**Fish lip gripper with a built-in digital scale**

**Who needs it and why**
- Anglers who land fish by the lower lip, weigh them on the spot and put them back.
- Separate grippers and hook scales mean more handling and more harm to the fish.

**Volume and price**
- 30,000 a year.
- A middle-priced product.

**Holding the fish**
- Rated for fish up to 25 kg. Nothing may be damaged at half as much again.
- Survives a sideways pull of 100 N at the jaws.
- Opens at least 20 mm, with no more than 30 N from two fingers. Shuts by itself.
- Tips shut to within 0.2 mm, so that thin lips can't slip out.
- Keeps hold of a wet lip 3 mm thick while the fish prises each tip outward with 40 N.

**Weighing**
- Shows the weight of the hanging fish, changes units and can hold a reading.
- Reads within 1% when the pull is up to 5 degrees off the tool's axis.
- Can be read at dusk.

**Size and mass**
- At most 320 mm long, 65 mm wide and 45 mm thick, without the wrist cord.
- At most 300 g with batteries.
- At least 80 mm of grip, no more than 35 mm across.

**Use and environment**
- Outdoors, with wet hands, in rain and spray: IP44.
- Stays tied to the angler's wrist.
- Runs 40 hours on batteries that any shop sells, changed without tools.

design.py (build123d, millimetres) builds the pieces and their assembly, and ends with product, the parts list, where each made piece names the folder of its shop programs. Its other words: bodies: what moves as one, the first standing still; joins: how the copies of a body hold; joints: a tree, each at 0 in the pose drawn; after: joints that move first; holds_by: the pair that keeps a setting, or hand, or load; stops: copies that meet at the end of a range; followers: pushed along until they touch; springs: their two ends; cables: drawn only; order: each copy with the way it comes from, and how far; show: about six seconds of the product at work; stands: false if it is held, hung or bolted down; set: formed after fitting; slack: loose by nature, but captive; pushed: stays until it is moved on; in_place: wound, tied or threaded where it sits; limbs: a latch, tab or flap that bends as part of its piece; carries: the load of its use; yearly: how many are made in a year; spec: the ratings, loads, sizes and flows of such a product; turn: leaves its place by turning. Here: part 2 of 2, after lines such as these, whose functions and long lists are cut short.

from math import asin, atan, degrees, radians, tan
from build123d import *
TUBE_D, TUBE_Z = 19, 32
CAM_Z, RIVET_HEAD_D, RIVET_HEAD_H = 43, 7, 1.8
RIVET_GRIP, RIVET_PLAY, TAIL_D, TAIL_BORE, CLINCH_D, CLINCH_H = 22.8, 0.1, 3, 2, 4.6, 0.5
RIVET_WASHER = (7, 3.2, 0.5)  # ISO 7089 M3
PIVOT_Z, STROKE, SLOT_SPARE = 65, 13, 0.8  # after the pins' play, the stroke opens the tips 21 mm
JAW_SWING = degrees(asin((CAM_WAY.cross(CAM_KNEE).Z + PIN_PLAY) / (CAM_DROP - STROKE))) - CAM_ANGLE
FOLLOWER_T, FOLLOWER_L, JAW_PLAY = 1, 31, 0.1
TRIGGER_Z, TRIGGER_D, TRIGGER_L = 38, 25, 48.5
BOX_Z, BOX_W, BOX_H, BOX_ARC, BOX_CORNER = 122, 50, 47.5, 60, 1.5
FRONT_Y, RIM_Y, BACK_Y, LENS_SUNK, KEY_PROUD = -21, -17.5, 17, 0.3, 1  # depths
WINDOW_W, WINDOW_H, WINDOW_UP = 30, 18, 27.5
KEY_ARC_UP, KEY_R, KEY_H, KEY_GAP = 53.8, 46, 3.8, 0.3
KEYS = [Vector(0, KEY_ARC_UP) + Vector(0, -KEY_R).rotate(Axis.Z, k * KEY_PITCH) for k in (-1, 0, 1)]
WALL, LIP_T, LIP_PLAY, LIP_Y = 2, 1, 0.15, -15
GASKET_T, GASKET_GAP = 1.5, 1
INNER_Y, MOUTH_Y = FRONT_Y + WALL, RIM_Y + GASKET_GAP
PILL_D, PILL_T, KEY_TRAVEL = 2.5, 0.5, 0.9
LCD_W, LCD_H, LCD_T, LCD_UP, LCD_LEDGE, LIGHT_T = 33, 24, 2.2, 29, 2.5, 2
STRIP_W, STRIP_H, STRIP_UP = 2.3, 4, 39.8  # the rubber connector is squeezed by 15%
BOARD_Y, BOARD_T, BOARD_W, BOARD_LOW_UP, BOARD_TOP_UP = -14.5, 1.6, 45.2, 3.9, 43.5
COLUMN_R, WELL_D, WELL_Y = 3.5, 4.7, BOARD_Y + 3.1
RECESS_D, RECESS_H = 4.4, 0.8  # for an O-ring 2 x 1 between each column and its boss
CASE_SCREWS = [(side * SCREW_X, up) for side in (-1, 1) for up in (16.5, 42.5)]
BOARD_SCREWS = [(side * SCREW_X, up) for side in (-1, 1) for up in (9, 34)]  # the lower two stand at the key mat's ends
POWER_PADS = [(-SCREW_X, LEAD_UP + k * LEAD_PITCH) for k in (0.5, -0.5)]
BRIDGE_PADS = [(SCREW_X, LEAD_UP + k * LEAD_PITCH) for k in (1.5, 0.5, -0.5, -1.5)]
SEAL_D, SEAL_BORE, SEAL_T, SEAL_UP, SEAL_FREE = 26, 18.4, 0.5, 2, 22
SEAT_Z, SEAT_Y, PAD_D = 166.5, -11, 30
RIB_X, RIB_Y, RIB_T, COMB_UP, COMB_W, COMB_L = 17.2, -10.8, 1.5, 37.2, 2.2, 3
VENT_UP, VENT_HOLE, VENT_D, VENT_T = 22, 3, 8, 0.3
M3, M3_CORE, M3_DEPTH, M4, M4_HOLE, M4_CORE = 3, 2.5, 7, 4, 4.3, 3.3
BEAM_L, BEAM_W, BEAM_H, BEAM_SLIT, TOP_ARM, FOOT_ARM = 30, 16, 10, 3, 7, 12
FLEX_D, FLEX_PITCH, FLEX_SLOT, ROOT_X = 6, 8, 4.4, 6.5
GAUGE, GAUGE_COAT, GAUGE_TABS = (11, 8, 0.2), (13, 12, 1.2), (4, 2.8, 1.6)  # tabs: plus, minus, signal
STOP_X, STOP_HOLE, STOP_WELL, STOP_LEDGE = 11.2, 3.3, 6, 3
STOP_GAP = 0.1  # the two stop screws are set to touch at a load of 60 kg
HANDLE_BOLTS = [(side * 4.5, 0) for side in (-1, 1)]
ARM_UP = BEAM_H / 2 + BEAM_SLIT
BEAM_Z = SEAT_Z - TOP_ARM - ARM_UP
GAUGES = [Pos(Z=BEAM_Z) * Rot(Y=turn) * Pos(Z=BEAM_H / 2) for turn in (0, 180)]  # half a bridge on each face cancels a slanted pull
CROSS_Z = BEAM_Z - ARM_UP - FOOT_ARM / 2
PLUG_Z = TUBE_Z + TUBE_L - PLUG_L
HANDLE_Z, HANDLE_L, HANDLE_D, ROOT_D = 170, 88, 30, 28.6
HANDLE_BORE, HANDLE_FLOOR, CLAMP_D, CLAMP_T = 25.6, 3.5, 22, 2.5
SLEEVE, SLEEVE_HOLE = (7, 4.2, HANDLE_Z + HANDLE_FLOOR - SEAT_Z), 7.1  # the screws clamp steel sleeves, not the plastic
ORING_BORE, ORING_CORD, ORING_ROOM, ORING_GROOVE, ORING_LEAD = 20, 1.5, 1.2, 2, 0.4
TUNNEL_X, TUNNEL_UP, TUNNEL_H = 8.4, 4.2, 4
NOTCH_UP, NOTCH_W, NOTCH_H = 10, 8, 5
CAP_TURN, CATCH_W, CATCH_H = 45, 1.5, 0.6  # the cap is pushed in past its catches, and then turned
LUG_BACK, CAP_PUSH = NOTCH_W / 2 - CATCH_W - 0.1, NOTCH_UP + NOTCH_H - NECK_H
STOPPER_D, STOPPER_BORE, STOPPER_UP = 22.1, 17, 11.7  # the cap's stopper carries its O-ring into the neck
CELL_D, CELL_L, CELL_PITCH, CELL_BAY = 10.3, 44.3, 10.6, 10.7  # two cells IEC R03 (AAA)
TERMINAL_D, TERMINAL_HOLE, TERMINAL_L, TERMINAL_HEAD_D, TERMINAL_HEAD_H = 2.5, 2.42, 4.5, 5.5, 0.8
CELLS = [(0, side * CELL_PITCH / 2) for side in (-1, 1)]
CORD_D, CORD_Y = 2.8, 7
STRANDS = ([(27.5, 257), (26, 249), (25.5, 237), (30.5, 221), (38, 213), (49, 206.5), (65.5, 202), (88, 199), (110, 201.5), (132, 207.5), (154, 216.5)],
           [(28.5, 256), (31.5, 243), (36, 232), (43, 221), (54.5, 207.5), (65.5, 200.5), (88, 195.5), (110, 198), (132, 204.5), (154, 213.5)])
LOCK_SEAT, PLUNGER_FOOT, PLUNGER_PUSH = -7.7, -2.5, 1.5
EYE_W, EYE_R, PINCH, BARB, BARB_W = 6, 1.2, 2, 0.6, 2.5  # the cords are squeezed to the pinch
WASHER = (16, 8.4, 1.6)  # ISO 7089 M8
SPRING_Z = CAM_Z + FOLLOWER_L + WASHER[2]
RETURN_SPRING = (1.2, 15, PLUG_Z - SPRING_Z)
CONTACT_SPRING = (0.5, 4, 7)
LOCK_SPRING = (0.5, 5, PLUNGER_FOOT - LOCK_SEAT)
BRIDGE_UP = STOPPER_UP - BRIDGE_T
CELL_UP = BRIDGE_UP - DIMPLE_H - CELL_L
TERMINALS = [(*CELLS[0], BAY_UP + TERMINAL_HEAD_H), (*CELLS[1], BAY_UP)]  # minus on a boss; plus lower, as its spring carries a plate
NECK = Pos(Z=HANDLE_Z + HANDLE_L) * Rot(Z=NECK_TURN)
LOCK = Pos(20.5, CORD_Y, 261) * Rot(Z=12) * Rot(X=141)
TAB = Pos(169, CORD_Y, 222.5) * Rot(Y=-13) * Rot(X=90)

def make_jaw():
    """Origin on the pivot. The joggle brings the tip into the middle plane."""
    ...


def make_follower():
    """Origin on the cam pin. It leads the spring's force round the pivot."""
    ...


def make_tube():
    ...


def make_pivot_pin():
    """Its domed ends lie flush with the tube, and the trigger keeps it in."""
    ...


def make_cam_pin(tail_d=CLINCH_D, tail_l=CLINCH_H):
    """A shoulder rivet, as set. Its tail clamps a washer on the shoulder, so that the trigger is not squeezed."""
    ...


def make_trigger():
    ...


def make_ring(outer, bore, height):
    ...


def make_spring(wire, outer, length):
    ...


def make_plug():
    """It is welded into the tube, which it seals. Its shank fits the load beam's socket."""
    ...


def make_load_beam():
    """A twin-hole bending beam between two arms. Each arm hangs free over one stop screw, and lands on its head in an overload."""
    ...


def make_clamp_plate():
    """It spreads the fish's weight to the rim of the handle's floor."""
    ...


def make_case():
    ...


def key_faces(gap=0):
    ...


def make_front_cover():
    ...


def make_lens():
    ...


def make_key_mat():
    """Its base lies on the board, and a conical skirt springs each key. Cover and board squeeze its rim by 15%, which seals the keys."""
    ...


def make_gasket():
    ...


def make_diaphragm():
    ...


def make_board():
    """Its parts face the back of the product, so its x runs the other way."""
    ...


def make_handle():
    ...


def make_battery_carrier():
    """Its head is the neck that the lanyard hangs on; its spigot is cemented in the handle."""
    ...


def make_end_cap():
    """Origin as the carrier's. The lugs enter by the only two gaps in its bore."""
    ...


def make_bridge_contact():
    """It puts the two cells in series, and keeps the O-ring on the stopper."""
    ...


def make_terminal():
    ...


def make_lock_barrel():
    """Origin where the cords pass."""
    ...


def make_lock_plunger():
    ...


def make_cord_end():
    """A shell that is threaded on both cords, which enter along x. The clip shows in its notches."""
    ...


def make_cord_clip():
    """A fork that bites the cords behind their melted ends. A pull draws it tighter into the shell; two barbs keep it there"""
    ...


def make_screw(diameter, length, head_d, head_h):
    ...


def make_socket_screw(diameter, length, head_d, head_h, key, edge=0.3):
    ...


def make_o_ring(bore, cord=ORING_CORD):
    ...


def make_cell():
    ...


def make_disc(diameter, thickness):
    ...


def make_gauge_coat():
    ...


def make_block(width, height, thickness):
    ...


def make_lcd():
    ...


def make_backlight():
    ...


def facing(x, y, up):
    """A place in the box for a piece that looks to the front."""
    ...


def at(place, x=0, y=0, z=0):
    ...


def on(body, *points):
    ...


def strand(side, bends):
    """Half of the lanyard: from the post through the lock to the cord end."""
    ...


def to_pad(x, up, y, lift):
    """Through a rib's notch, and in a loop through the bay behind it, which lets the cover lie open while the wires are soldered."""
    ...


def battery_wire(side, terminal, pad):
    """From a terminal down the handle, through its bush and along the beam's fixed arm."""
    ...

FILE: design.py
def from_tab(x, side, aside=0, rise=1):
    """From under the coat of the upper (1) or the lower (-1) gauge to the beam's front."""
    face = BEAM_Z + side * BEAM_H / 2
    return [(x, -3, face + side * GAUGE[2]), (x + aside, -5.5, face + side * 0.6), (x + aside, -BEAM_W / 2, face + side * rise)]

def gauge_wire(k):
    """To the beam's fixed end. The upper gauge takes the supply and gives one signal; the lower gives the other."""
    y, lift = -BEAM_W / 2 - 0.7 - 0.7 * (k // 2), 0.4 - 0.8 * (k % 2)
    starts = [*([*from_tab(x, 1), (FLEX_PITCH, y, BOX_Z + COMB_UP + lift - 1)] for x in GAUGE_TABS),
              [*from_tab(GAUGE_TABS[2], -1), (GAUGE_TABS[1], y, BEAM_Z - BEAM_H / 2)]]
    return on("frame", *starts[k], *to_pad(*BRIDGE_PADS[k], y, lift))


def gauge_link(x, aside=0.6):
    """It leads the supply on to the lower gauge, between two points that sink together."""
    upper, lower = ([*from_tab(x, side, aside, 0.5), (x + aside, -BEAM_W / 2 - 0.7, BEAM_Z + side * BEAM_H / 2)] for side in (1, -1))
    return on("frame", *upper, *lower[::-1])


def key_limb(k, name):
    key = key_faces(0.05).faces().sort_by(Axis.X)[k].bounding_box()
    return {"name": name, "of": "Key mat-1", "box": [key.min - (0, 0, 6), key.max + (0, 0, 6)], "with": [f"Carbon pill-{k + 1}"],
            "at": at(facing(KEYS[k].X, INNER_Y, KEYS[k].Y + KEY_R)), "axis": RIGHT, "range": [0, KEY_SWING]}


def copies(name, count):
    return [f"{name}-{k + 1}" for k in range(count)]


def put(way, travel, *names, **more):
    return {"put": list(names), "from": way, "travel": travel, **more}


def group(name, first, *steps):
    return {"group": name, "steps": [{"put": [first]}, *steps]}


UP, DOWN, FRONT, BACK, RIGHT = (0, 0, 1), (0, 0, -1), (0, -1, 0), (0, 1, 0), (1, 0, 0)
LOCK_AXIS, CORD_WAY, TAB_WAY = (tuple(axis.direction) for axis in (LOCK.z_axis, LOCK.x_axis, TAB.x_axis))
KEY_SWING = degrees(asin(KEY_TRAVEL / (KEY_R + PILL_D / 2)))
DARK, STEEL = "#3d4345 plastic", "stainless steel"
MADE = {  # material, finish
    "Jaw": ("stainless steel 420", STEEL),
    "Follower": ("stainless steel 304", STEEL),
    "Tube": ("stainless steel 304", STEEL),
    "Pivot pin": ("stainless steel 420", STEEL),
    "Cam pin": ("stainless steel 304", STEEL),
    "Trigger": ("ASA", DARK),
    "Return spring": ("stainless steel 304", STEEL),
    "Plug": ("stainless steel 304", STEEL),
    "Load beam": ("aluminium 7075-T6", "aluminium"),
    "Clamp plate": ("stainless steel 304", STEEL),
    "Case": ("ASA", "#d0d0cc plastic"),
    "Front cover": ("ASA", DARK),
    "Lens": ("PC", "clear"),
    "Key mat": ("silicone", "#1fa84c plastic"),
    "Gasket": ("foam", "black rubber"),
    "Diaphragm": ("rubber EPDM", "black rubber"),
    "Board": ("FR4", "green plastic"),
    "Handle": ("ASA", DARK),
    "Battery carrier": ("ASA", DARK),
    "End cap": ("ASA", DARK),
    "Bridge contact": ("brass C260", "nickel"),
    "Terminal": ("brass C260", "nickel"),
    "Contact spring": ("stainless steel 304", "nickel"),
    "Lock barrel": ("acetal (POM)", DARK),
    "Lock plunger": ("acetal (POM)", DARK),
    "Lock spring": ("stainless steel 304", STEEL),
    "Cord end": ("acetal (POM)", DARK),
    "Cord clip": ("acetal (POM)", "#a8303c plastic"),
}

if __name__ == "__main__":
    jaw, cell, terminal, contact_spring = make_jaw(), make_cell(), make_terminal(), make_spring(*CONTACT_SPRING)
    o_ring, screw_seal, pill, sleeve = make_o_ring(ORING_BORE), make_o_ring(2, 1), make_disc(PILL_D, PILL_T), make_ring(*SLEEVE)
    board_screw, case_screw = (make_screw(2.2, length, 4.2, 1.8) for length in (6.5, 8))
    handle_screw, stop_screw = make_socket_screw(M4, 16, 7, 4, 3), make_socket_screw(M3, 12, 5.5, 3, 2.5)
    gauge, gauge_coat = make_block(*GAUGE), make_gauge_coat()
    assembly = Compound(children=[
        Pos(Z=HANDLE_Z) * make_handle(),  # Handle-1
        Pos(Z=HANDLE_Z + ORING_ROOM / 2) * o_ring,  # O-ring-1
        Pos(Z=HANDLE_Z + HANDLE_FLOOR) * make_clamp_plate(),  # Clamp plate-1
        *[Pos(x, y, HANDLE_Z + HANDLE_FLOOR + CLAMP_T) * handle_screw for x, y in HANDLE_BOLTS],  # Handle screw, nylon patch
        *[Pos(x, y, SEAT_Z) * sleeve for x, y in HANDLE_BOLTS],  # Sleeve
        Pos(Z=BOX_Z) * make_case(),  # Case-1
        facing(0, BACK_Y - WALL, VENT_UP) * make_disc(VENT_D, VENT_T),  # Vent-1
        Pos(Z=BOX_Z) * make_front_cover(),  # Front cover-1
        facing(0, (RIM_Y + MOUTH_Y + GASKET_T) / 2, 0) * make_gasket(),  # Gasket-1
        facing(0, INNER_Y, WINDOW_UP) * make_lens(),  # Lens-1
        facing(0, INNER_Y, 0) * make_key_mat(),  # Key mat-1
        *[facing(key.X, BOARD_Y - KEY_TRAVEL, key.Y) * pill for key in KEYS],  # Carbon pill
        facing(0, INNER_Y, LCD_UP) * make_lcd(),  # LCD-1
        facing(0, (INNER_Y + LCD_T / 2 + BOARD_Y + STRIP_H) / 2, STRIP_UP) * make_block(LCD_W, STRIP_W, STRIP_H),  # Zebra strip-1
        facing(0, INNER_Y + LCD_T, 0) * make_backlight(),  # Backlight-1
        facing(0, BOARD_Y, 0) * Rot(Y=180) * make_board(),  # Board-1
        *[facing(x, BOARD_Y + BOARD_T, up) * Rot(Y=180) * board_screw for x, up in BOARD_SCREWS],  # Board screw
        *[facing(x, WELL_Y, up) * Rot(Y=180) * case_screw for x, up in CASE_SCREWS],  # Case screw
        *[facing(x, BOARD_Y + RECESS_H / 2, up) * screw_seal for x, up in CASE_SCREWS],  # Screw O-ring
        Pos(Z=BOX_Z + SEAL_UP - SEAL_T) * make_diaphragm(),  # Diaphragm-1
        Pos(Z=BEAM_Z) * make_load_beam(),  # Load beam-1
        *[place * gauge for place in GAUGES],  # Strain gauge
        *[place * gauge_coat for place in GAUGES],  # Gauge coat
        *[Pos(Z=BEAM_Z) * Rot(Y=turn) * Pos(-STOP_X, 0, ARM_UP + STOP_LEDGE + STOP_GAP) * stop_screw for turn in (0, 180)],  # Stop screw, nylon patch
        Pos(Z=PLUG_Z) * make_plug(),  # Plug-1
        Pos(0, -BEAM_W / 2, CROSS_Z) * Rot(X=90) * make_socket_screw(M4, 16, 7.6, 2.2, 2.5, 2),  # Cross screw, nylon patch-1
        Pos(Z=TUBE_Z) * make_tube(),  # Tube-1
        Pos(Z=SPRING_Z) * make_spring(*RETURN_SPRING),  # Return spring-1
        Pos(Z=CAM_Z + FOLLOWER_L) * make_ring(*WASHER),  # Washer-1
        Pos(0, FOLLOWER_T / 2, CAM_Z) * Rot(X=90) * make_follower(),  # Follower-1
        *[Pos(Z=PIVOT_Z) * Rot(Z=turn) * jaw for turn in (0, 180)],  # Jaw
        Pos(Z=PIVOT_Z) * Rot(X=90) * make_pivot_pin(),  # Pivot pin-1
        Pos(Z=TRIGGER_Z) * make_trigger(),  # Trigger-1
        Pos(0, -RIVET_GRIP / 2 - RIVET_PLAY, CAM_Z) * Rot(X=90) * make_cam_pin(),  # Cam pin-1
        Pos(0, RIVET_GRIP / 2, CAM_Z) * Rot(X=-90) * make_ring(*RIVET_WASHER),  # Rivet washer-1
        NECK * make_battery_carrier(),  # Battery carrier-1
        *[NECK * Pos(place) * terminal for place in [*TERMINALS, (*CELLS[1], CELL_UP - TERMINAL_HEAD_H)]],  # Terminal
        *[NECK * Pos(x, y, up + TERMINAL_HEAD_H) * contact_spring for x, y, up in TERMINALS],  # Contact spring
        NECK * Pos(*CELLS[0], CELL_UP) * cell,  # Cell-1
        NECK * Pos(*CELLS[1], CELL_UP + CELL_L) * Rot(X=180) * cell,  # Cell-2
        NECK * make_end_cap(),  # End cap-1
        NECK * Pos(Z=BRIDGE_UP) * make_bridge_contact(),  # Bridge contact-1
        NECK * Pos(Z=STOPPER_UP + ORING_GROOVE / 2) * o_ring,  # O-ring-2
        LOCK * make_lock_barrel(),  # Lock barrel-1
        LOCK * Pos(Z=LOCK_SEAT) * make_spring(*LOCK_SPRING),  # Lock spring-1
        LOCK * make_lock_plunger(),  # Lock plunger-1
        TAB * make_cord_end(),  # Cord end-1

        TAB * make_cord_clip(),  # Cord clip-1
    ])

product = {
    "name": "Fish lip gripper with digital scale",
    "yearly": 30000,
    "pieces": {
        **{name: {"folder": name.lower().replace(" ", "_"), "material": material, "finish": finish, "set": name == "Cam pin"}
           for name, (material, finish) in MADE.items()},
        "Carbon pill": {"bought": "conductive carbon contact pill 2.5 x 0.5", "material": "silicone", "finish": "black rubber", "grams": 0.005},
        "LCD": {"bought": "4-digit LCD glass 33 x 24, 3 V, 1/4 duty", "material": "glass", "finish": "#9eab94 plastic", "grams": 4},
        "Zebra strip": {"bought": "elastomeric connector strip 33 x 4 x 2.3", "material": "silicone", "finish": "#d98c96 plastic", "grams": 0.4},
        "Backlight": {"bought": "LED backlight panel, yellow-green, 2 V 20 mA",  # the board feeds it through 150 ohms
                      "material": "acrylic", "finish": "white plastic", "grams": 2},
        "Strain gauge": {"bought": "half-bridge foil strain gauge, 2 x 1000 ohm", "material": "polyimide", "finish": "#c98a2b plastic", "grams": 0.05},
        "Gauge coat": {"bought": "neutral-cure silicone coating for strain gauges", "material": "silicone", "finish": "white plastic", "grams": 0.2},
        "Vent": {"bought": "self-adhesive vent membrane 8 x 0.3, on a polyester backing", "material": "PET", "finish": "white plastic", "grams": 0.02},
        "Sleeve": {"bought": "spacer sleeve 7 x 4.2 x 7", "material": "stainless steel 304", "finish": STEEL, "grams": 1.4},
        "Board screw": {"bought": "TAPPING 2.2x6.5", "finish": STEEL},
        "Case screw": {"bought": "TAPPING 2.2x8", "finish": STEEL},
        "Stop screw, nylon patch": {"bought": "ISO4762 M3x12", "finish": STEEL},
        "Handle screw, nylon patch": {"bought": "ISO4762 M4x16", "finish": STEEL},
        "Cross screw, nylon patch": {"bought": "ISO7380 M4x16", "finish": STEEL},
        "Washer": {"bought": "ISO7089 M8", "finish": STEEL},
        "Rivet washer": {"bought": "ISO7089 M3", "finish": STEEL},
        "O-ring": {"bought": "ORING 20x1.5", "material": "silicone"},  # 50 Shore A, greased
        "Screw O-ring": {"bought": "ORING 2x1"},
        "Cell": {"bought": "CELL AAA"},
    },
    "bodies": {
        "frame": ["Handle-1"],
        "trigger": ["Trigger-1", "Cam pin-1", "Rivet washer-1", "Follower-1", "Washer-1"],
        "right jaw": ["Jaw-1"],
        "left jaw": ["Jaw-2"],
        "cap": ["End cap-1", "Bridge contact-1", "O-ring-2"],
        "cell 1": ["Cell-1"],
        "cell 2": ["Cell-2", "Terminal-3"],  # this terminal is the plus plate, soldered on the free end of its spring
        "lock": ["Lock barrel-1"],
        "plunger": ["Lock plunger-1"],
    },
    "joins": [
        ["Cam pin-1", "Rivet washer-1", "stake"],
        ["Plug-1", "Tube-1", "weld"],  # laser, all round and flush
        *[[name, "Load beam-1", "glue"] for name in copies("Strain gauge", 2) + copies("Gauge coat", 2)],
        *[[name, "Case-1", "glue"] for name in ("Diaphragm-1", "Vent-1")],  # self-adhesive
        ["Lens-1", "Front cover-1", "glue"],
        ["Backlight-1", "Board-1", "solder"],
        ["Battery carrier-1", "Handle-1", "glue"],  # solvent cement all round, which also seals
        ["Bridge contact-1", "End cap-1", "glue"],
        ["Lock plunger-1", "Lock barrel-1", "snap"],  # the barbs only keep it captive, and it still slides
        ["Cord clip-1", "Cord end-1", "snap"],
        *[["Key mat-1", name, "overmould"] for name in copies("Carbon pill", 3)],
        *[[f"Terminal-{k}", "Battery carrier-1", "press"] for k in (1, 2)],
        *[[f"Contact spring-{k}", f"Terminal-{k}", "solder"] for k in (1, 2)],
    ],
    "joints": [
        {"name": "pull", "type": "slide", "on": "frame", "moves": "trigger", "at": [0, 0, CAM_Z], "axis": UP, "range": [0, STROKE]},
        {"name": "right jaw", "type": "hinge", "on": "frame", "moves": "right jaw", "at": [0, 0, PIVOT_Z], "axis": FRONT, "range": [0, JAW_SWING]},
        {"name": "left jaw", "type": "hinge", "on": "frame", "moves": "left jaw", "at": [0, 0, PIVOT_Z], "axis": BACK, "range": [0, JAW_SWING]},
        {"name": "bayonet", "type": "turn-slide", "on": "frame", "moves": "cap", "at": at(NECK, z=NOTCH_UP), "axis": UP,
         "range": {"slide": [-CAP_PUSH, 0], "turn": [0, CAP_TURN]}, "after": {"bayonet.slide": -CAP_PUSH},
         "holds_by": ["End cap-1", "Battery carrier-1"]},  # at the end of its turn the cap also pulls right off
        *[{"name": f"cell {k}", "type": "slide", "on": "frame", "moves": f"cell {k}", "at": at(NECK, *place, CELL_UP), "axis": UP,
           "range": [-CAP_PUSH, 0]} for k, place in enumerate(CELLS, 1)],
        {"name": "lock on cord", "type": "hinge", "on": "frame", "moves": "lock", "at": at(LOCK), "axis": CORD_WAY, "range": [-15, 15], "slack": True},
        {"name": "cord lock", "type": "slide", "on": "lock", "moves": "plunger", "at": at(LOCK), "axis": LOCK_AXIS, "range": [-PLUNGER_PUSH, PINCH]},
    ],
    "stops": [
        *[{"joint": "pull", "at": end, "between": ["Cam pin-1", "Tube-1"]} for end in (0, STROKE)],
        *[{"joint": f"bayonet.{move}", "at": end, "between": ["End cap-1", "Battery carrier-1"]}
          for move, end in (("slide", -CAP_PUSH), ("slide", 0), ("turn", 0), ("turn", CAP_TURN))],
        # Once they are threaded, the pinched cords stop the plunger at 0, before its barbs do
        *[{"joint": "cord lock", "at": end, "between": ["Lock plunger-1", "Lock barrel-1"]} for end in (-PLUNGER_PUSH, PINCH)],
    ],
    "followers": [
        *[{"joint": joint, "between": [copy, "Cam pin-1"], "pushed": True} for joint, copy in (("right jaw", "Jaw-1"), ("left jaw", "Jaw-2"))],
        *[{"joint": f"cell {k}", "between": [f"Cell-{k}", "Bridge contact-1"], "toward": 1} for k in (1, 2)],
    ],
    "springs": [
        {"copy": "Return spring-1", "from": ["trigger", [0, 0, SPRING_Z]], "to": ["frame", [0, 0, PLUG_Z]]},
        *[{"copy": f"Contact spring-{k + 1}", "from": ["frame", at(NECK, x, y, up + TERMINAL_HEAD_H)],
           "to": [f"cell {k + 1}", at(NECK, x, y, up + TERMINAL_HEAD_H + CONTACT_SPRING[2])]} for k, (x, y, up) in enumerate(TERMINALS)],
        {"copy": "Lock spring-1", "from": ["lock", at(LOCK, z=LOCK_SEAT)], "to": ["plunger", at(LOCK, z=PLUNGER_FOOT)]},
    ],
    "limbs": [key_limb(k, name) for k, name in enumerate(("unit key", "hold key", "power key"))],
    "cables": [
        {"d": CORD_D, "finish": "black fabric",
         "through": strand(-1, STRANDS[0])[::-1] + on("frame", at(NECK, TUNNEL_X, 0, TUNNEL_UP)) + strand(1, STRANDS[1])},
        {"d": 1, "finish": "red plastic", "through": battery_wire(-1, TERMINALS[1], POWER_PADS[0])},
        {"d": 1, "finish": "black plastic", "through": battery_wire(1, TERMINALS[0], POWER_PADS[1])},
        *[{"d": 0.6, "finish": f"{colour} plastic", "through": gauge_wire(k)} for k, colour in enumerate(("red", "black", "white", "green"))],
        *[{"d": 0.6, "finish": f"{colour} plastic", "through": gauge_link(x)} for x, colour in zip(GAUGE_TABS, ("red", "black"))],
    ],
    "order": [
        group("jaws", "Jaw-1", put(FRONT, 10, "Follower-1"), put(FRONT, 10, "Jaw-2")),
        group("gripper", "Tube-1", put(UP, 10, "Plug-1"), put(DOWN, 100, "Return spring-1"), put(DOWN, 50, "Washer-1"),
              put(DOWN, 60, "@jaws"), put(FRONT, 25, "Pivot pin-1"),  # a pointed slave pin lines the stack up, and the pins push it out
              put(UP, 115, "Trigger-1"), put(BACK, 10, "Rivet washer-1"), put(FRONT, 30, "Cam pin-1"),
              put(UP, 25, "Diaphragm-1")),  # the tube centres the diaphragm, which is stuck down once the cross screw is tight
        group("load cell", "Load beam-1", put(FRONT, 15, *copies("Strain gauge", 2)),
              {"put": copies("Gauge coat", 2), "in_place": "poured"},  # over the soldered wires
              put(UP, 20, "Stop screw, nylon patch-1"), put(DOWN, 25, "Stop screw, nylon patch-2")),
        {"put": ["Case-1"]},
        put(FRONT, 35, "Vent-1"),
        put(FRONT, 35, "@load cell"),
        put(UP, 10, *copies("Sleeve", 2)),
        # The battery wires are drawn through the handle's bush with a needle while the handle is still loose
        group("handle", "Handle-1", put(DOWN, 12, "O-ring-1"), put(UP, 90, "Clamp plate-1")),
        put(UP, 15, "@handle"),
        put(UP, 105, *copies("Handle screw, nylon patch", 2)),
        put(DOWN, 30, "@gripper"),
        put(FRONT, 30, "Cross screw, nylon patch-1"),
        group("minus", "Terminal-1", put(UP, 10, "Contact spring-1")),
        group("plus", "Terminal-2", put(UP, 10, "Contact spring-2"), put(UP, 10, "Terminal-3")),
        group("carrier", "Battery carrier-1", put(UP, 65, "@minus"), put(UP, 65, "@plus")),
        put(UP, 50, "@carrier"),
        group("keys", "Key mat-1", put(BACK, 10, *copies("Carbon pill", 3))),  # the mat is moulded onto its pills
        group("electronics", "Board-1", put(FRONT, 10, "Backlight-1")),
        group("front", "Front cover-1", put(BACK, 10, "Lens-1"), put(BACK, 12, "@keys"), put(BACK, 10, "LCD-1"), put(BACK, 10, "Zebra strip-1"),
              put(BACK, 10, "Gasket-1"), put(BACK, 10, "@electronics"), put(BACK, 10, *copies("Board screw", 4))),
        put(FRONT, 10, *copies("Screw O-ring", 4)),
        put(FRONT, 15, "@front"),
        put(BACK, 40, *copies("Case screw", 4)),
        put(UP, 55, "Cell-1"),
        put(UP, 55, "Cell-2"),
        group("cap", "End cap-1", put(DOWN, 12, "O-ring-2"), put(DOWN, 12, "Bridge contact-1")),
        put(UP, 12, "@cap", turn={"at": at(NECK), "axis": UP, "angle": CAP_TURN}),  # it is held pushed in while it is turned
        group("cord lock", "Lock barrel-1", put(LOCK_AXIS, 15, "Lock spring-1"), put(LOCK_AXIS, 12, "Lock plunger-1")),
        put(CORD_WAY, 20, "@cord lock"),  # it is threaded along both cords
        put(TAB_WAY, 25, "Cord end-1"),
        put(TAB_WAY, 25, "Cord clip-1"),
    ],
    "show": [
        {"move": {"power key": KEY_SWING}, "seconds": 0.4},
        {"light": True, "seconds": 0.4},
        {"move": {"power key": 0}, "seconds": 0.3},
        {"move": {"pull": STROKE}, "seconds": 1.3},
        {"move": {"pull": 0}, "seconds": 1},
        {"move": {"hold key": KEY_SWING}, "seconds": 0.4},
        {"move": {"hold key": 0}, "seconds": 0.3},
        {"move": {"pull": STROKE}, "seconds": 1.1},
        {"move": {"pull": 0}, "seconds": 0.8},
    ],
    "carries": [{"on": ["Jaw-1", "Jaw-2"], "newtons": 245}],
    "stands": False,
    "spec": {"size": [None, None, 280], "grams": 250, "volts": 3, "watts": 0.05, "ip": 44, "run_hours": 50,  # watts with the light on, hours with it off
             "use": "held, outdoor, wet", "work": [{"drive": "pull", "by": "finger", "out": "right jaw", "travel": 12}]},
}
